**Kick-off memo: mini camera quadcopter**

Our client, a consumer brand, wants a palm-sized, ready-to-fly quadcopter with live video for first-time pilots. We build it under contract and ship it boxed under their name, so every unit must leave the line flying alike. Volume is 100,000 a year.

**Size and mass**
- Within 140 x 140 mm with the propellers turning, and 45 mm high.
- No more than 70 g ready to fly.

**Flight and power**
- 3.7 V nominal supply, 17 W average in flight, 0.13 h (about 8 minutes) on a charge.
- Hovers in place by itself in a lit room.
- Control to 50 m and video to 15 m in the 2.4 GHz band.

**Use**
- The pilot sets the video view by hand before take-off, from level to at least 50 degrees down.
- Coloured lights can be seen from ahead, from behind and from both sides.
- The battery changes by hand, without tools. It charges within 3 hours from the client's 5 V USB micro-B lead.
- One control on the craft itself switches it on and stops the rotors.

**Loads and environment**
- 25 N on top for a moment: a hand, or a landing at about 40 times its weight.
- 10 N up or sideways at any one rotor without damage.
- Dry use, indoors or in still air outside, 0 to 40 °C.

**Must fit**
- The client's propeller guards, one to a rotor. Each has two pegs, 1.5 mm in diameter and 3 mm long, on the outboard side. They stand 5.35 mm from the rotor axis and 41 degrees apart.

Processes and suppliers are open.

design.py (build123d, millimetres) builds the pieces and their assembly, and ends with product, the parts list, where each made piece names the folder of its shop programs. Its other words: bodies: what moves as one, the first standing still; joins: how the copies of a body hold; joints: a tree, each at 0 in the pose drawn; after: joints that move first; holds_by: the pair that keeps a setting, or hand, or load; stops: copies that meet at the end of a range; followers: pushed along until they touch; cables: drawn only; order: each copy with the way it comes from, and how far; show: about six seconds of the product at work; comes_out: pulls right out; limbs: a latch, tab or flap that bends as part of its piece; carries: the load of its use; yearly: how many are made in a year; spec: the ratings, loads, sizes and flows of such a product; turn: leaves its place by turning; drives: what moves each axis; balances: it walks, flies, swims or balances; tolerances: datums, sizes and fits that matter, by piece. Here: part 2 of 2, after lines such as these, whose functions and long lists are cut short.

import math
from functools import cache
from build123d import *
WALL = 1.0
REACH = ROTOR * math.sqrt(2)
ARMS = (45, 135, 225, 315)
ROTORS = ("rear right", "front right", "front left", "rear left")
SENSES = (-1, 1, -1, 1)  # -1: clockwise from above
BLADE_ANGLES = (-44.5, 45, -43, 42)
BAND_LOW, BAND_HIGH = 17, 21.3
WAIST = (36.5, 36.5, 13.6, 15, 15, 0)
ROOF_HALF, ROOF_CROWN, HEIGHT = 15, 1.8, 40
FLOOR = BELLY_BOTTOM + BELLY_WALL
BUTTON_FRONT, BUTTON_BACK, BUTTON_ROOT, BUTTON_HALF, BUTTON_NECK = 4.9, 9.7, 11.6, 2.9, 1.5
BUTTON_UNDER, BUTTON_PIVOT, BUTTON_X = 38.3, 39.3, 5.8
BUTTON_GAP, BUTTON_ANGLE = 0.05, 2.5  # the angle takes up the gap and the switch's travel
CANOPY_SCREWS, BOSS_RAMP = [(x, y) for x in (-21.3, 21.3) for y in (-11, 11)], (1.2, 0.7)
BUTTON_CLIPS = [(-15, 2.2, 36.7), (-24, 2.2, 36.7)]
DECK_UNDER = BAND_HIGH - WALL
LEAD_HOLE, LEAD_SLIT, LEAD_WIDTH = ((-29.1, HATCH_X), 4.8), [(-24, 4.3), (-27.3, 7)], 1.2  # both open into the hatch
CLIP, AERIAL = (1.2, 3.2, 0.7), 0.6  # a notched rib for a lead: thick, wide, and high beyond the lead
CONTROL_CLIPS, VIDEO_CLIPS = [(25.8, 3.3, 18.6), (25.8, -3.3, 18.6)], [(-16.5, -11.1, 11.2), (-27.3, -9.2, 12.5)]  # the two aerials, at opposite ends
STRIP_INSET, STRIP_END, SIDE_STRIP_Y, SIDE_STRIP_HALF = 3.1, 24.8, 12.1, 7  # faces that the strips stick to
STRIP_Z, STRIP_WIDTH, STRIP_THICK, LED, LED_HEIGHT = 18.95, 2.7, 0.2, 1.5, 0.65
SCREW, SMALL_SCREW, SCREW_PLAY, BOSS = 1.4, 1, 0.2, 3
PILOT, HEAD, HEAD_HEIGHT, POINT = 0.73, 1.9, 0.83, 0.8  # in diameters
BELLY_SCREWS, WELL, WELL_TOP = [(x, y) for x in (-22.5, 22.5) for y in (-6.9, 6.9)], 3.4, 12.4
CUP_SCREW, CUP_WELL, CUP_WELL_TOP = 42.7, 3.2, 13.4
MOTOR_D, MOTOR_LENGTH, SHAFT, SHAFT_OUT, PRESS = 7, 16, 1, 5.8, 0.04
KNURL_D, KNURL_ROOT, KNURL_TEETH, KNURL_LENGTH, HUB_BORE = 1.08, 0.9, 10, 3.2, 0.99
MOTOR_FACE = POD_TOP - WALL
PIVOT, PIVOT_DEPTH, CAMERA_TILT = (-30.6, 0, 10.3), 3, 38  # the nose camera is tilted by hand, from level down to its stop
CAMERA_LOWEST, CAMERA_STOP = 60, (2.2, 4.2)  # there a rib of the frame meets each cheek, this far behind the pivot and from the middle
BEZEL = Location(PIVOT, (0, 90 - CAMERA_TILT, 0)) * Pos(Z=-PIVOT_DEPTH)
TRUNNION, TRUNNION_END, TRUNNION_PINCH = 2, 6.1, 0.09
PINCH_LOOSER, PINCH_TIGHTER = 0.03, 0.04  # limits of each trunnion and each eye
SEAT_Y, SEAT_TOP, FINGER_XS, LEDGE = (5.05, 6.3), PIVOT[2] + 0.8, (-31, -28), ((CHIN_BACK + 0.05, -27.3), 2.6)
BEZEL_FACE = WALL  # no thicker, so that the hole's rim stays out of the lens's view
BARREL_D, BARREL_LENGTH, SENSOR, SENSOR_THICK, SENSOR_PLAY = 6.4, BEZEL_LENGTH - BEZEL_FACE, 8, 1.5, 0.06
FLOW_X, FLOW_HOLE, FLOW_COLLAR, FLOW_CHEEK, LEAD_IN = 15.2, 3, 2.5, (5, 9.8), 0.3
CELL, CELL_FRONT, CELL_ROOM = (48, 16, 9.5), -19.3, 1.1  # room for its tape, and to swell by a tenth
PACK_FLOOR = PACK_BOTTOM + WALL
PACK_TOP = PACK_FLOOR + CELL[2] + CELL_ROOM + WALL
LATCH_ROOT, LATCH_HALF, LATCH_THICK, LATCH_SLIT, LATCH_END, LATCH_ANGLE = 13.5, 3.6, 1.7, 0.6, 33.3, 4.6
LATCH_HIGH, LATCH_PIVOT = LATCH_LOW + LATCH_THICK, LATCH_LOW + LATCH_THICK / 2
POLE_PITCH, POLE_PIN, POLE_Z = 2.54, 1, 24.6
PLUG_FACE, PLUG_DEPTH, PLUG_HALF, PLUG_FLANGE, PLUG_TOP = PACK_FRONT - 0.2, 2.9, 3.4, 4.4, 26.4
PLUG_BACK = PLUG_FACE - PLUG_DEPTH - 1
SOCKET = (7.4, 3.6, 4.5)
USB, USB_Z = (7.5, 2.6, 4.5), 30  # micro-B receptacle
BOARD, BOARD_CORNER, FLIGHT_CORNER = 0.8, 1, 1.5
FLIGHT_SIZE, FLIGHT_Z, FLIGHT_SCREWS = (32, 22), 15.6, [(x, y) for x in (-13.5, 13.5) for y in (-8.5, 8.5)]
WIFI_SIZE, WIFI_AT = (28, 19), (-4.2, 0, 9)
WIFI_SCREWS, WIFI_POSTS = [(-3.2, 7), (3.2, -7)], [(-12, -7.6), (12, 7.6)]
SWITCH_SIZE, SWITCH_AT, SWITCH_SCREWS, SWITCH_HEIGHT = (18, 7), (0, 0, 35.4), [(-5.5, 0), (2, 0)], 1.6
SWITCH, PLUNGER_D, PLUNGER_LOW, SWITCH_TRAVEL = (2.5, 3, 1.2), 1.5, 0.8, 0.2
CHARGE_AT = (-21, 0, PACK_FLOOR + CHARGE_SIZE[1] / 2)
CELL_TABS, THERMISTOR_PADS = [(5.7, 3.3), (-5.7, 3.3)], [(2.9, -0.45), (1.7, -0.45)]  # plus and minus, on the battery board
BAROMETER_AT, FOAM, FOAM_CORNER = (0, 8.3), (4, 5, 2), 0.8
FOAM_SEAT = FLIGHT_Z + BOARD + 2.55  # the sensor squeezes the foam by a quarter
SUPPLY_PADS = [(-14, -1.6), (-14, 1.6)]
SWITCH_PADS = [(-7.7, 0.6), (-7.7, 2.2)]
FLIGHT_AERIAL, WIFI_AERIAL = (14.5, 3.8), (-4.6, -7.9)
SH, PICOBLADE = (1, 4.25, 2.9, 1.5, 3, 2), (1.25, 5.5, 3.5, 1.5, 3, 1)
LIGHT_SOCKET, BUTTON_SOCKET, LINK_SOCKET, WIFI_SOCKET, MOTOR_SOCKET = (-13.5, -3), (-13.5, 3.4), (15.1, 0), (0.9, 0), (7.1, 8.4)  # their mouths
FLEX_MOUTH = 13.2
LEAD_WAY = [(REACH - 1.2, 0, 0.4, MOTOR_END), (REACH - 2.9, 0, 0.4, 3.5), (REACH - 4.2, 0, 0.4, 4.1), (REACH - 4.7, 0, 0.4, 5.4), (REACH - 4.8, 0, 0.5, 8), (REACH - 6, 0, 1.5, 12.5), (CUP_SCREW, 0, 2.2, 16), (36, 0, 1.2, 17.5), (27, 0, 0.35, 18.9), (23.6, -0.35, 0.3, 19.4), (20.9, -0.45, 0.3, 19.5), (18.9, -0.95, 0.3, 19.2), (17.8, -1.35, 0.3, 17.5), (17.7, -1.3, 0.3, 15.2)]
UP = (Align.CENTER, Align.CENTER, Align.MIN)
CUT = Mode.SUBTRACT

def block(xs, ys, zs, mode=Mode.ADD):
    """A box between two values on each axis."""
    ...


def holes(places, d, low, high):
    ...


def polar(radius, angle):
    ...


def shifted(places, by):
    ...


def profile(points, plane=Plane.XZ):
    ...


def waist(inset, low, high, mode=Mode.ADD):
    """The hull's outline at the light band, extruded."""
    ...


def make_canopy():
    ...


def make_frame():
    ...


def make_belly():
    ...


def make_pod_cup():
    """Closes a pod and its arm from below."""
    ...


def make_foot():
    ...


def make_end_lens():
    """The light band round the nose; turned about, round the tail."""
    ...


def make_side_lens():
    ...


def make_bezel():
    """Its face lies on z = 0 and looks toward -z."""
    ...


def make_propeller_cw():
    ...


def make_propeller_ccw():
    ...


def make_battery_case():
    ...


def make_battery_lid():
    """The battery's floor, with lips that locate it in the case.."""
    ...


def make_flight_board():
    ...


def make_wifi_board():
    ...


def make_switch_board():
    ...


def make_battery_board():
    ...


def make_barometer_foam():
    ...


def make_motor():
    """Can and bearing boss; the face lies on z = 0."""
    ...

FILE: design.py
def make_motor_shaft():
    with BuildPart() as shaft:
        with Locations((0, 0, 2 - MOTOR_LENGTH)):
            Cylinder(SHAFT / 2, MOTOR_LENGTH - 2 + SHAFT_OUT, align=UP)
        chamfer(shaft.edges().sort_by(Axis.Z)[-1], 0.15)
        low = SHAFT_OUT - 0.4 - KNURL_LENGTH
        holes([(0, 0)], 2 * SHAFT, low, low + KNURL_LENGTH)
        teeth = [polar((KNURL_D, KNURL_ROOT)[k % 2] / 2, 180 * k / KNURL_TEETH) for k in range(2 * KNURL_TEETH)]
        extrude(profile(teeth, Plane.XY.offset(low)), amount=KNURL_LENGTH, dir=(0, 0, 1))
    return shaft.part


def make_camera():
    """The lens lies on z = 0 and looks toward -z."""
    with BuildPart() as camera:
        Cylinder(BARREL_D / 2, BARREL_LENGTH, align=UP)
        chamfer(camera.edges().sort_by(Axis.Z)[0], 0.4)
        with Locations((0, 0, BARREL_LENGTH)):
            Box(SENSOR, SENSOR, SENSOR_THICK, align=UP)
        Cone(1, 0.5, 0.3, align=UP, mode=CUT)
    return camera.part


def make_cell():
    with BuildPart() as cell:
        Box(*CELL, align=(Align.MIN, Align.CENTER, Align.MIN))
        fillet(cell.edges().filter_by(Axis.X), 2.5)
        chamfer(cell.faces().filter_by(Axis.X).edges(), 0.6)
    return cell.part


def make_end_strip():
    low, high = STRIP_Z - STRIP_WIDTH / 2, STRIP_Z + STRIP_WIDTH / 2
    nose, _, half, length = (size - STRIP_INSET + STRIP_THICK for size in WAIST[:4])
    with BuildPart() as strip:
        waist(STRIP_INSET - STRIP_THICK, low, high)
        waist(STRIP_INSET, low, high, CUT)
        split(bisect_by=Plane.YZ.offset(-STRIP_END), keep=Keep.BOTTOM)
        for angle in (-68, -34, 0, 34, 68):
            c, s = polar(1, angle)
            with Locations(Plane((length - nose - length * c, half * s, STRIP_Z), x_dir=(0, 0, 1), z_dir=(-half * c, length * s, 0)).offset(-0.1)):
                Box(LED, LED, LED_HEIGHT + 0.1, align=UP)
    return strip.part


def make_side_strip():
    with BuildPart() as strip:
        block((-SIDE_STRIP_HALF, SIDE_STRIP_HALF), (SIDE_STRIP_Y, SIDE_STRIP_Y + STRIP_THICK), (STRIP_Z - STRIP_WIDTH / 2, STRIP_Z + STRIP_WIDTH / 2))
        with Locations(*[(x, SIDE_STRIP_Y + STRIP_THICK + LED_HEIGHT / 2, STRIP_Z) for x in (-5.5, 0, 5.5)]):
            Box(LED, LED_HEIGHT, LED)
    return strip.part


def make_battery_plug():
    with BuildPart() as plug:
        block((PLUG_BACK, PLUG_FACE), (-PLUG_HALF, PLUG_HALF), (BAND_HIGH, PLUG_TOP))
        block((PLUG_BACK, PLUG_BACK + 1), (-PLUG_FLANGE, PLUG_FLANGE), (BAND_HIGH, PLUG_TOP))
        with BuildSketch(Plane.YZ.offset(PLUG_FACE)):
            with Locations((-POLE_PITCH / 2, POLE_Z), (POLE_PITCH / 2, POLE_Z)):
                Circle(POLE_PIN / 2)
        extrude(amount=3.8)
        chamfer(plug.edges().group_by(Axis.X)[-1], 0.3)
    return plug.part


def make_battery_socket():
    """Its solder face lies on z = 0, its mouth looks toward +z."""
    with BuildPart() as socket:
        Box(*SOCKET, align=UP)
        poles = [(-POLE_PITCH / 2, 0), (POLE_PITCH / 2, 0)]
        holes(poles, POLE_PIN + 0.04, 0.5, SOCKET[2])
        with Locations(*[(x, y, SOCKET[2] - 0.5) for x, y in poles]):
            Cone(POLE_PIN / 2, POLE_PIN, 0.5, align=UP, mode=CUT)
    return socket.part


def make_usb_socket():
    """Upright micro-B receptacle, mouth 6.9 x 1.85, wide side toward +y, so that VBUS lies at -x. Its contacts and three shell stakes are left out."""
    with BuildPart() as usb:
        with BuildSketch():
            RectangleRounded(*USB[:2], 0.6)
        extrude(amount=USB[2])
        with BuildSketch(Plane.XY.offset(1)):
            Polygon((-2.7, -0.925), (2.7, -0.925), (3.45, -0.175), (3.45, 0.925), (-3.45, 0.925), (-3.45, -0.175), align=None)
            with Locations((0, 0.35)):
                Rectangle(5, 0.6, mode=CUT)
        extrude(amount=USB[2], mode=CUT)
    return usb.part


def make_socket(poles, kind=SH):
    """Side-entry header with a keyway, on z = 0; its mouth lies on x = 0 and looks toward +x."""
    pitch, depth, height, side, grip, _ = kind
    half = (poles - 1) * pitch / 2 + side
    with BuildPart() as socket:
        block((-depth, 0), (-half, half), (0, height))
        block((-grip, 0), (0.7 - half, half - 0.7), (0.5, height - 0.5), CUT)
        block((-grip, 0), (-0.4, 0.4), (0.5, height - 0.2), CUT)
    return socket.part


def make_plug(poles, kind=SH):
    pitch, _, height, side, grip, out = kind
    half = (poles - 1) * pitch / 2 + side
    with BuildPart() as plug:
        block((-grip, 0), (0.7 - half - PRESS / 2, half - 0.7 + PRESS / 2), (0.5, height - 0.5))
        block((-grip, 0), (-0.35, 0.35), (0.5, height - 0.25))
        block((0, out), (0.1 - half, half - 0.1), (0.15, height - 0.1))
    return plug.part


def make_switch():
    with BuildPart() as switch:
        Box(*SWITCH, align=UP)
        holes([(0, 0)], PLUNGER_D + 0.06, PLUNGER_LOW - SWITCH_TRAVEL, SWITCH[2])
    return switch.part


def make_switch_plunger():
    with BuildPart() as plunger:
        with Locations((0, 0, PLUNGER_LOW)):
            Cylinder(PLUNGER_D / 2, SWITCH_HEIGHT - PLUNGER_LOW, align=UP)
    return plunger.part


def make_screw(d, length):
    head, high = HEAD * d / 2, HEAD_HEIGHT * d
    with BuildPart() as screw:
        revolve(profile([(0, -length), (d / 10, -length), (d / 2, POINT * d - length), (d / 2, 0), (head, 0), (head, 0.6 * high), (0.7 * head, high), (0, high)]), Axis.Z)
        with Locations((0, 0, high)):
            Box(d, d / 4, d, mode=CUT)
            Box(d / 4, d, d, mode=CUT)
    return screw.part


def from_below(places, z):
    return [Location((x, y, z), (180, 0, 0)) for x, y in places]


PODS = [Location((*polar(REACH, angle), 0), angle) for angle in ARMS]
PROPS = [Location((*polar(REACH, angle), 0), blade) for angle, blade in zip(ARMS, BLADE_ANGLES)]
TURNED = [Location(), Rot(Z=180)]
CHARGE = Location(Plane(CHARGE_AT, x_dir=(0, -1, 0), z_dir=(-1, 0, 0)))
LINKS = [Location((*LINK_SOCKET, FLIGHT_Z), (180, 0, 0)), Pos(WIFI_AT) * Pos(*WIFI_SOCKET, BOARD)]
KEY = Pos(BUTTON_X, 0, SWITCH_AT[2] + BOARD)
LIGHTS, BUTTON = (Location((*at, FLIGHT_Z), (0, 180, 0)) for at in (LIGHT_SOCKET, BUTTON_SOCKET))
CORNERS = [(1, 1), (-1, 1), (-1, -1), (1, -1)]
MOTOR_PLUGS = [Location((sx * MOTOR_SOCKET[0], sy * MOTOR_SOCKET[1], FLIGHT_Z), (180, 0, 90 - 90 * sx)) for sx, sy in CORNERS]


def ways(p):
    """The direction of a smooth lead at each of its points."""
    return [way.normalized() for way in (p[1] - p[0], *((b - a).normalized() + (c - b).normalized() for a, b, c in zip(p, p[1:], p[2:])), p[-1] - p[-2])]


def wire(colour, d, points, body="frame", moving=()):
    """A lead through these points; moving names the bodies that carry the first of them."""
    p = [Vector(point) for point in points]
    return {"d": d, "finish": f"{colour} plastic", "through": [[on, [round(v, 2) for v in at], [round(v, 3) for v in way]] for on, at, way in zip([*moving, *[body] * len(p)], p, ways(p))]}


def ribbon(colours, points, first, last, d=0.4):
    """Leads side by side; first and last are the step from one to the next at the two ends."""
    p = [Vector(point) for point in points]
    steps = [Vector(first) + (Vector(last) - Vector(first)) * k / (len(p) - 1) for k in range(len(p))]
    steps = [(step - way * step.dot(way)).normalized() * max(step.length, d + 0.05) for step, way in zip(steps, ways(p))]
    return [wire(colour, d, [point + step * (k - (len(colours) - 1) / 2) for point, step in zip(p, steps)]) for k, colour in enumerate(colours)]


def plug_end(place, kind, y=0.0):
    """Where a lead comes straight to the back of a plug, and where it enters."""
    return [(place * Pos(kind[5] + run, y, kind[2] / 2)).position for run in (1.2, 0)]


def motor_leads(sense, corner, plug):
    """From the brush cap, up through the cup, along the arm and round the flight board's edge to a plug under it. The plus lead comes first."""
    (sx, sy), leads = corner, []
    for colour, side in zip(("red", "blue") if sense < 0 else ("white", "black"), (-sense, sense)):
        way = [((u - v - side * apart) / math.sqrt(2), (u + v + side * apart) / math.sqrt(2), z) for u, v, apart, z in LEAD_WAY]
        way += [(12.4 - side * 0.15, 10.7 + side * 0.3, 13.6), (10.9 - side * 0.2, 9 + side * 0.5, 13.55)]
        leads.append(wire(colour, 0.5, [(sx * x, sy * y, z) for x, y, z in way] + plug_end(plug, PICOBLADE, side * sense * PICOBLADE[0] / 2)))
    return leads


def cables():
    top, wifi_top, switch_top, board_face = FLIGHT_Z + BOARD, WIFI_AT[2] + BOARD, SWITCH_AT[2] + BOARD, CHARGE_AT[0] - BOARD
    leads = [lead for motor in zip(SENSES, CORNERS, MOTOR_PLUGS) for lead in motor_leads(*motor)]
    for colour, (x, y) in zip(("red", "black"), SUPPLY_PADS):
        pole = math.copysign(POLE_PITCH / 2, y)
        leads.append(wire(colour, 1.1, [(PLUG_FACE - 1.9, pole, BAND_HIGH), (-28.3, pole, 19.6), (-26.7, pole, 16.7), (-23.4, pole, 15.5), (-19.6, y, top), (-16.5, y, top + 0.6), (x, y, top + 0.55)]))
    # The cell's flat tabs are drawn round
    for colour, d, pads in (("grey", 0.8, CELL_TABS), ("black", 0.3, THERMISTOR_PADS)):
        leads += [wire(colour, d, [(at, -u, CHARGE_AT[2] + v) for at in (CELL_FRONT, board_face)], "battery") for u, v in pads]
    # The button's leads run forward under the roof, and down ahead of the battery
    for colour, side, (x, y) in zip(("yellow", "black"), (-1, 1), shifted(SWITCH_PADS, SWITCH_AT)):
        step, (_, lane, high), (slit_x, slit_y) = side * 0.2, BUTTON_CLIPS[0], LEAD_SLIT[1]
        way = [(x, y, switch_top), (x - 0.6, y, 37.4), (x - 2.2, (2 * y + lane) / 3 + step, 37.9), *[(u + run, lane + step, high) for u, _, _ in BUTTON_CLIPS for run in (1.2, -1.2)]]
        way += [(u + 0.75 * step, v + step, z) for u, v, z in ((-27.5, 3.3, 35.4), (-28.3, 5.6, 31), (-27.7, 6.9, 25), (slit_x + 0.1, slit_y - 0.1, DECK_UNDER + 0.5), (-26.6, 6.2, 17.3), (-24.4, 4.1, 14.8))]
        leads.append(wire(colour, 0.4, way + plug_end(BUTTON, SH, side * SH[0] / 2)))
    # The lights' leads pass inside the canopy's screws, and under the motors' leads
    light, upright, strip_z = ("red", "green", "black"), (0, 0, 0.45), STRIP_Z - 0.5
    to_end = [(20.5, 8.7, 16.4), (22.3, 9.05, 17.7), (STRIP_END, 10.2, strip_z)]
    leads += ribbon(light, [*plug_end(LIGHTS, SH)[::-1], (-18.7, -4.1, 14.3), (-19.7, -6.4, 15), *[(-x, -y, z) for x, y, z in to_end]], (0, 1, 0), upright)
    for sx, sy in ((-1, 1), (1, 1), (1, -1)):
        way = [*to_end[::-1], (17.6, 10.4, 13.9), (14.2, 11.5, 12.5), (11, 11.8, 13.6), (9.6, 11.9, 16.4), (8.6, 12.1, 17.9), (SIDE_STRIP_HALF, SIDE_STRIP_Y + STRIP_THICK / 2, strip_z)]
        leads += ribbon(light, [(sx * x, sy * y, z) for x, y, z in way], upright, upright)
    # The link loops into the tail, so that the belly comes off far enough to unplug it
    upper, lower = (plug_end(place, SH) for place in LINKS)
    leads += ribbon(("white", "yellow", "black", "red"), [*lower[::-1], (3.5, 0, 12.3), (12, 0, 12), (27.3, 0, 11.1), (28.4, 0, 11.55), (28.85, 0, 12.6), (28.4, 0, 13.7), (27.3, 0, upper[0].Z), *upper], (0, 1, 0), (0, 1, 0))
    # The cameras' flex cables are 12.5 and 4.5 wide at their sockets; only their thickness is drawn
    flex_z, sensor_back = wifi_top + 0.6, BARREL_LENGTH + SENSOR_THICK
    back = [(BEZEL * Pos(0, 0, BEZEL_FACE + sensor_back + out)).position for out in (0, 1.5)]
    leads.append(wire("#b8741a", 0.3, [*back, (-24.4, 0, 13.9), (-21.6, 0, 11.1), *[(WIFI_AT[0] - FLEX_MOUTH - out, 0, flex_z) for out in (1.2, 0)]], moving=("camera", "camera")))
    leads.append(wire("#b8741a", 0.3, [(FLOW_X + 2, 0, FLOOR + sensor_back), (FLOW_X, 0, 10.8), (11, 0, flex_z + 0.1), (WIFI_AT[0] + FLEX_MOUTH, 0, flex_z)]))
    # Quarter-wave aerials, each pinched in two clips: control in the tail, video in the nose
    (ax, ay), (wx, wy), (first, last) = FLIGHT_AERIAL, shifted([WIFI_AERIAL], WIFI_AT)[0], CONTROL_CLIPS
    through = [(x + run, y, z) for x, y, z in VIDEO_CLIPS for run in (0.9, -0.9)]
    leads.append(wire("white", AERIAL, [(ax, ay, top + AERIAL / 2), (17, ay, 16.9), (22.5, *first[1:]), first, (26.8, *first[1:]), (29, 2.3, first[2]), (30, 0, first[2]), (29, -2.3, first[2]), (26.8, *last[1:]), last, (18.5, *last[1:])]))
    leads.append(wire("black", AERIAL, [(wx, wy, wifi_top), (wx - 0.3, wy - 0.2, 11.4), (wx - 2, wy - 1.4, 12.8), (-13.4, -10.7, 12), *through[:2], (-22.5, -10.7, 12), *through[2:], (-30.6, -7.9, 13.4), (-33, -5.4, 15.8)]))
    return leads


if __name__ == "__main__":
    motor, shaft, cup, foot, camera = make_motor(), make_motor_shaft(), make_pod_cup(), make_foot(), make_camera()
    cw, ccw, end_lens, side_lens, end_strip, side_strip = make_propeller_cw(), make_propeller_ccw(), make_end_lens(), make_side_lens(), make_end_strip(), make_side_strip()
    screw, short_screw, link_socket, link_plug = make_screw(SCREW, 4), make_screw(SMALL_SCREW, 3), make_socket(4), make_plug(4)
    motor_socket, motor_plug = make_socket(2, PICOBLADE), make_plug(2, PICOBLADE)
    assembly = Compound(children=[
        Location() * make_frame(),  # Frame-1
        Location() * make_canopy(),  # Canopy-1
        Location() * make_belly(),  # Belly-1
        *[place * end_lens for place in TURNED],  # End lens
        *[place * side_lens for place in TURNED],  # Side lens
        *[place * end_strip for place in TURNED],  # End light strip
        *[place * side_strip for place in TURNED],  # Side light strip
        *[pod * Pos(Z=MOTOR_FACE) * motor for pod in PODS],  # Motor
        *[pod * Pos(Z=MOTOR_FACE) * shaft for pod in PODS],  # Motor shaft
        *[place * cw for place in PROPS[0::2]],  # Propeller CW
        *[place * ccw for place in PROPS[1::2]],  # Propeller CCW
        *[pod * cup for pod in PODS],  # Pod cup
        *[pod * foot for pod in PODS],  # Foot
        BEZEL * make_bezel(),  # Camera bezel-1
        BEZEL * Pos(Z=BEZEL_FACE) * camera,  # Camera-1
        Pos(FLOW_X, 0, FLOOR) * camera,  # Flow camera-1
        Pos(Z=FLIGHT_Z) * make_flight_board(),  # Flight board-1
        Pos(*BAROMETER_AT, FOAM_SEAT - FOAM[2]) * make_barometer_foam(),  # Barometer foam-1
        Pos(WIFI_AT) * make_wifi_board(),  # WiFi board-1
        Pos(SWITCH_AT) * make_switch_board(),  # Switch board-1
        KEY * make_switch(),  # Switch-1
        KEY * make_switch_plunger(),  # Switch plunger-1
        *[place * link_socket for place in LINKS],  # Link socket
        *[place * link_plug for place in LINKS],  # Link plug
        LIGHTS * make_socket(3),  # Light socket-1
        LIGHTS * make_plug(3),  # Light plug-1
        BUTTON * make_socket(2),  # Button socket-1
        BUTTON * make_plug(2),  # Button plug-1
        *[place * motor_socket for place in MOTOR_PLUGS],  # Motor socket
        *[place * motor_plug for place in MOTOR_PLUGS],  # Motor plug
        Location() * make_battery_plug(),  # Battery plug-1
        Location() * make_battery_case(),  # Battery case-1
        Location() * make_battery_lid(),  # Battery lid-1
        Pos(CELL_FRONT, 0, PACK_FLOOR) * make_cell(),  # Cell-1
        CHARGE * make_battery_board(),  # Battery board-1
        CHARGE * Pos(0, POLE_Z - CHARGE_AT[2], BOARD) * make_battery_socket(),  # Battery socket-1
        CHARGE * Pos(0, USB_Z - CHARGE_AT[2], BOARD) * make_usb_socket(),  # USB socket-1
        *[place * screw for place in from_below(CANOPY_SCREWS, DECK_UNDER)],  # Screw
        *[place * screw for place in from_below(FLIGHT_SCREWS, FLIGHT_Z)],  # Screw
        *[place * screw for place in from_below([polar(CUP_SCREW, angle) for angle in ARMS], CUP_WELL_TOP - WALL)],  # Screw
        *[place * screw for place in from_below(BELLY_SCREWS, WELL_TOP - WALL)],  # Screw
        *[Pos(WIFI_AT) * Pos(x, y, BOARD) * screw for x, y in WIFI_SCREWS],  # Screw
        *[place * short_screw for place in from_below(shifted(SWITCH_SCREWS, SWITCH_AT), SWITCH_AT[2])],  # Short screw
    ])


def copies(name, first, last):
    return [f"{name}-{k}" for k in range(first, last + 1)]


def made(folder, material, finish):
    return {"folder": folder, "material": material, "finish": finish}


def bought(name, finish, grams, material="plastic"):
    return {"bought": name, "finish": finish, "grams": grams, "material": material}


def step(names, way, travel):
    return {"put": names, "from": way, "travel": travel}


WHITE, BLACK, MILKY = "white plastic", "#1c1c1e plastic", "#bfe0ff plastic"
MOTOR = "coreless DC motor 716, 3.7 V 2.5 A, knurled 1 mm shaft"
TACTILE = "tactile switch 3 x 2.5 x 1.6, 1.6 N, 12 V 50 mA"
ABOVE, BELOW, AHEAD, BEHIND = [0, 0, 1], [0, 0, -1], [-1, 0, 0], [1, 0, 0]
TILT_RANGE = [CAMERA_TILT - CAMERA_LOWEST, CAMERA_TILT]  # down, and level
CAMERA_BACK = [polar(1, CAMERA_TILT)[0], 0, polar(1, CAMERA_TILT)[1]]
PROPELLERS = ["Propeller CW-1", "Propeller CCW-1", "Propeller CW-2", "Propeller CCW-2"]
FLIGHT_SOCKETS = ["Link socket-1", "Light socket-1", "Button socket-1", *copies("Motor socket", 1, 4)]
PACK = ["Battery case-1", "Battery lid-1", "Cell-1", "Battery board-1", "Battery socket-1", "USB socket-1"]


def spin(turns):
    return {name: 360 * turns * sense for name, sense in zip(ROTORS, SENSES)}


product = {
    "name": "FuQi mini camera quadcopter",
    "yearly": 100000,
    "pieces": {
        "Frame": made("frame", "ABS", WHITE),
        "Canopy": made("canopy", "ABS", WHITE),
        "Belly": made("belly", "ABS", WHITE),
        "Pod cup": made("pod_cup", "ABS", WHITE),
        "Foot": made("foot", "TPE", "black rubber"),
        "End lens": made("end_lens", "PC", MILKY),
        "Side lens": made("side_lens", "PC", MILKY),
        "Camera bezel": made("bezel", "ABS", BLACK),
        "Propeller CW": made("propeller_cw", "PP", BLACK),
        "Propeller CCW": made("propeller_ccw", "PP", BLACK),
        "Battery case": made("battery_case", "ABS", BLACK),
        "Battery lid": made("battery_lid", "ABS", BLACK),
        "Barometer foam": made("barometer_foam", "foam", "dark grey foam"),
        "Flight board": made("flight_board", "FR4", "green plastic"),
        "WiFi board": made("wifi_board", "FR4", "green plastic"),
        "Switch board": made("switch_board", "FR4", "green plastic"),
        "Battery board": made("battery_board", "FR4", "green plastic"),
        "Motor": bought(MOTOR, "nickel", 2.8, "steel"),  # two are brushed for each sense of turning
        "Motor shaft": bought(MOTOR, "steel", 0.12, "steel"),
        "Camera": bought("OV2640 camera module 8 x 8 with JPEG encoder, on 24-pole flex, 2.8 V 0.14 W", "black plastic", 0.4),
        "Flow camera": bought("optical flow camera module 8 x 8, SPI, on 8-pole flex, 3.3 V 0.05 W", "black plastic", 0.35),
        "Cell": bought("lithium polymer pouch cell 951648 with 10k NTC thermistor, 3.7 V 650 mAh 20C", "aluminium", 15, "aluminium"),
        "End light strip": bought("flexible RGB LED strip 2.7 mm, 5 addressable lamps, 3.7 V 0.25 W", "white plastic", 0.1),
        "Side light strip": bought("flexible RGB LED strip 2.7 mm, 3 addressable lamps, 3.7 V 0.15 W", "white plastic", 0.05),
        "Switch": bought(TACTILE, "nickel", 0.02),
        "Switch plunger": bought(TACTILE, "black plastic", 0.002),
        "Battery plug": bought("battery connector, male, 2 poles 2.54 mm, 10 A", "black plastic", 0.3),
        "Battery socket": bought("battery connector, female, 2 poles 2.54 mm, 10 A", "black plastic", 0.25),
        "USB socket": bought("USB micro-B receptacle, upright, with three shell stakes, 5 V 1 A", "nickel", 0.2, "steel"),
        **{f"{name} socket": bought(f"JST SH header, {poles} poles, side entry, 1 A", "#e8e0c8 plastic", 0.02 * poles) for name, poles in (("Link", 4), ("Light", 3), ("Button", 2))},
        **{f"{name} plug": bought(f"JST SH plug, {poles} poles, 1 A", "white plastic", 0.015 * poles) for name, poles in (("Link", 4), ("Light", 3), ("Button", 2))},
        "Motor socket": bought("Molex PicoBlade header, 2 poles, side entry, 2.5 A", "#e8e0c8 plastic", 0.07),
        "Motor plug": bought("Molex PicoBlade plug, 2 poles, 2.5 A", "white plastic", 0.04),
        "Screw": {"bought": "TAPPING 1.4x4"},
        "Short screw": {"bought": "TAPPING 1.0x3"},
    },
    "bodies": {"frame": ["Frame-1"], **{name: [f"Motor shaft-{k}", prop] for k, (name, prop) in enumerate(zip(ROTORS, PROPELLERS), 1)}, "battery": PACK, "camera": ["Camera bezel-1", "Camera-1"], "switch": ["Switch plunger-1"]},
    "joins": [
        *[[f"Motor-{k}", seat, "press"] for k in range(1, 5) for seat in ("Frame-1", f"Pod cup-{k}")],
        *[[prop, f"Motor shaft-{k}", "press"] for k, prop in enumerate(PROPELLERS, 1)],
        *[[f"Foot-{k}", f"Pod cup-{k}", "snap"] for k in range(1, 5)],
        *[[strip, "Frame-1", "glue"] for strip in copies("End light strip", 1, 2) + copies("Side light strip", 1, 2)],
        ["Camera-1", "Camera bezel-1", "glue"],
        ["Flow camera-1", "Belly-1", "glue"],
        ["Barometer foam-1", "Frame-1", "glue"],
        *[[socket, "Flight board-1", "solder"] for socket in FLIGHT_SOCKETS],
        ["Link socket-2", "WiFi board-1", "solder"],
        *[[f"{name} plug-{k}", f"{name} socket-{k}", "press"] for name, count in (("Link", 2), ("Light", 1), ("Button", 1), ("Motor", 4)) for k in range(1, count + 1)],  # held by their contacts' friction, and pulled by hand
        ["Switch-1", "Switch board-1", "solder"],
        ["Battery socket-1", "Battery board-1", "solder"],
        ["USB socket-1", "Battery board-1", "solder"],
        ["Cell-1", "Battery lid-1", "glue"],
        ["Battery lid-1", "Battery case-1", "weld"],
    ],
    "joints": [
        *[{"name": name, "type": "hinge", "on": "frame", "moves": name, "at": [*polar(REACH, angle), MOTOR_FACE], "axis": ABOVE} for name, angle in zip(ROTORS, ARMS)],
        {"name": "battery", "type": "slide", "on": "frame", "moves": "battery", "at": [0, 0, POLE_Z], "axis": BEHIND, "range": [0, 58], "comes_out": True, "after": {"latch": LATCH_ANGLE}, "holds_by": ["latch", "Canopy-1"]},
        {"name": "camera tilt", "type": "hinge", "on": "frame", "moves": "camera", "at": list(PIVOT), "axis": [0, 1, 0], "range": TILT_RANGE, "holds_by": ["Camera bezel-1", "Belly-1"]},
        {"name": "switch", "type": "slide", "on": "frame", "moves": "switch", "at": list(KEY.position), "axis": BELOW, "range": [0, SWITCH_TRAVEL]},
    ],
    "followers": [{"joint": "switch", "between": ["Switch plunger-1", "power button"], "toward": -1}],
    "stops": [
        {"joint": "battery", "at": 0, "between": ["Battery case-1", "Frame-1"]},
        {"joint": "latch", "at": LATCH_ANGLE, "between": ["latch", "Battery lid-1"]},
        *[{"joint": "camera tilt", "at": at, "between": pair} for at, pair in zip(TILT_RANGE, (["Camera bezel-1", "Frame-1"], ["Camera-1", "Belly-1"]))],
    ],

    # The latch bends to 1.2% at its stop and the button to 1.0%; each is taken as turning at its root
    "limbs": [
        {"name": "latch", "of": "Battery case-1", "box": [[LATCH_ROOT, -LATCH_HALF - 0.3, PACK_TOP - 1.2], [LATCH_END + 0.3, LATCH_HALF + 0.3, 39]], "at": [LATCH_ROOT, 0, LATCH_PIVOT], "axis": [0, 1, 0], "range": [0, LATCH_ANGLE]},
        {"name": "power button", "of": "Canopy-1", "box": [[BUTTON_FRONT - 0.2, -BUTTON_HALF - 0.2, 37], [BUTTON_ROOT, BUTTON_HALF + 0.2, HEIGHT]], "at": [BUTTON_ROOT, 0, BUTTON_PIVOT], "axis": [0, -1, 0], "range": [0, BUTTON_ANGLE]},
    ],
    # Direct drive, 1 : 1; 15,000 rpm a volt, 1 ohm. Hover: 24,000 rpm, 0.7 mN m, 1.2 A. At 3.7 V: 29,500 rpm, 1.1 mN m, 1.8 A, 23 g of lift.
    # Behind the 70 milliohms of cell, protection and leads, full throttle lifts 1.4 times the weight on a full cell and 1.25 times on a half-empty one
    "drives": [{"joint": name, "by": [f"Motor-{k}", f"Motor shaft-{k}"], "rated": 0.0009, "peak": 0.0015, "speed": 29500 * 6, "brake": False} for k, name in enumerate(ROTORS, 1)],
    "balances": True,
    # Both moulds are cut to these limits at the camera's pivot, so that every pair pinches
    "tolerances": {
        "Camera bezel": {"features": [{"at": [0, side * sum(SEAT_Y) / 2, PIVOT_DEPTH + TRUNNION / 2], "size": [-PINCH_LOOSER, PINCH_TIGHTER]} for side in (-1, 1)]},
        "Belly": {"features": [{"at": [PIVOT[0], side * sum(SEAT_Y) / 2, PIVOT[2]], "d": TRUNNION - TRUNNION_PINCH, "size": [-PINCH_TIGHTER, PINCH_LOOSER]} for side in (-1, 1)]},
    },
    "carries": [{"on": ["Canopy-1"], "newtons": 25}],  # for a moment only: a hand on the canopy, or a landing at 40 times its weight
    # Rails
    #   BAT, 3.7 V, 5 A in a hover, up to 8 A in a climb: cell, protection on the battery board, battery socket and plug, two 24 AWG PTFE leads, flight board J1
    #   AUX, 3.7 V, 0.6 A: BAT through the flight board's switch Q5, for the lights and the WiFi board
    #   3.0 V, 60 mA: flight board U5, for processor, radio, inertial sensor and barometer
    #   3.3 V, 350 mA: the WiFi board's step-down converter U2, for the WiFi chip and both cameras; 3.0 V or more down to BAT 3.1 V, where the aircraft lands itself
    #   2.8 V and 1.2 V: WiFi board U3 and U4, for the nose camera
    # Loads and inputs
    #   Motors 1 to 4: low-side MOSFETs Q1 to Q4 with flyback diodes, and shunts that show a blocked rotor; a pair of leads in each arm to the motor sockets J11 to J14; no brakes or encoders
    #   Light strips: AUX and one data line from the light socket, chained nose, right, tail, left
    #   WiFi board: AUX and a serial pair from the link socket; each camera on its own flex cable and bus
    #   Power button: switch board to the button socket; it wakes the processor, cuts the motors at their timer's break input, and held down opens Q5
    #   Aerials: a 31 mm wire on each radio
    "cables": cables(),
    # Every lead comes ready soldered. From the canopy's screws on the frame lies on its back, so that the lenses stay in it
    "order": [
        {"put": ["Frame-1"]},
        step(copies("Motor", 1, 4) + copies("Motor shaft", 1, 4), BELOW, 25),
        step(["Barometer foam-1"], BELOW, 20),
        {"group": "flight controller", "steps": [{"put": ["Flight board-1"]}, step(FLIGHT_SOCKETS, BELOW, 5)]},
        step(["@flight controller"], BELOW, 20),
        step(copies("Screw", 5, 8), BELOW, 20),
        *[{"put": [f"Motor plug-{k}"], "path": [[sx * (PICOBLADE[4] + 0.1), 0, 0], [0, 0, -12]]} for k, (sx, _) in enumerate(CORNERS, 1)],
        step(["Battery plug-1"], ABOVE, 10),  # it hangs on the flight board, and comes up through the hatch pins first
        {"group": "key", "steps": [{"put": ["Switch board-1"]}, step(["Switch-1", "Switch plunger-1"], ABOVE, 5)]},
        {"group": "canopy", "steps": [{"put": ["Canopy-1"]}, step(["@key"], BELOW, 20), step(copies("Short screw", 1, 2), BELOW, 20)]},
        step(["@canopy"], ABOVE, 15),  # the button's plug goes down through the hatch first, and its leads into the slit
        step(copies("Screw", 1, 4), BELOW, 20),
        step(copies("End light strip", 1, 2) + copies("Side light strip", 1, 2), BELOW, 20),
        step(["Light plug-1", "Button plug-1"], AHEAD, 3.5),
        step(["Link plug-1"], BEHIND, 4),
        *[item for k in range(1, 5) for item in ({"group": f"cup {k}", "steps": [{"put": [f"Pod cup-{k}"]}, step([f"Foot-{k}"], BELOW, 5)]}, step([f"@cup {k}"], BELOW, 15))],
        step(copies("Screw", 9, 12), BELOW, 15),
        step(copies("End lens", 1, 2) + copies("Side lens", 1, 2), BELOW, 20),
        {"group": "nose camera", "steps": [{"put": ["Camera bezel-1"]}, step(["Camera-1"], CAMERA_BACK, 8)]},
        {"group": "video", "steps": [{"put": ["WiFi board-1"]}, step(["Link socket-2"], ABOVE, 5), {"put": ["Link plug-2"], "path": [[SH[4] + 0.1, 0, 0], [0, 0, 6]]}]},
        {"group": "belly", "steps": [
            {"put": ["Belly-1"]},
            {**step(["@nose camera"], ABOVE, 14), "turn": {"at": list(PIVOT), "axis": [0, 1, 0], "angle": CAMERA_TILT}},  # it goes in looking level, and the eyes keep it
            step(["Flow camera-1"], ABOVE, 15),
            step(["@video"], ABOVE, 12),
            step(copies("Screw", 17, 18), ABOVE, 15),
        ]},
        step(["@belly"], BELOW, 20),
        step(copies("Screw", 13, 16), BELOW, 15),
        step(PROPELLERS, ABOVE, 8),
        # The board is slid onto the cell's tabs and soldered from its open front; then the case goes over both
        {"group": "protection", "steps": [{"put": ["Battery board-1"]}, step(["Battery socket-1", "USB socket-1"], AHEAD, 5)]},
        {"group": "battery", "steps": [{"put": ["Battery lid-1"]}, step(["Cell-1"], ABOVE, 5), {"put": ["@protection"], "path": [[-1.3, 0, 0], [0, 0, 12]]}, step(["Battery case-1"], ABOVE, 15)]},
        step(["@battery"], BEHIND, 66),
    ],
    "show": [
        {"move": {"camera tilt": CAMERA_TILT}, "seconds": 0.6},
        {"move": {"power button": BUTTON_ANGLE}, "seconds": 0.3},
        {"move": {"power button": 0}, "seconds": 0.2},
        {"light": True, "seconds": 0.5},
        {"move": spin(2), "seconds": 1.5},
        {"move": spin(12), "seconds": 3, "steady": True},
    ],
    "spec": {"grams": 60, "size": [114, 112, HEIGHT], "volts": 3.7, "watts": 17, "run_hours": 0.13},
}
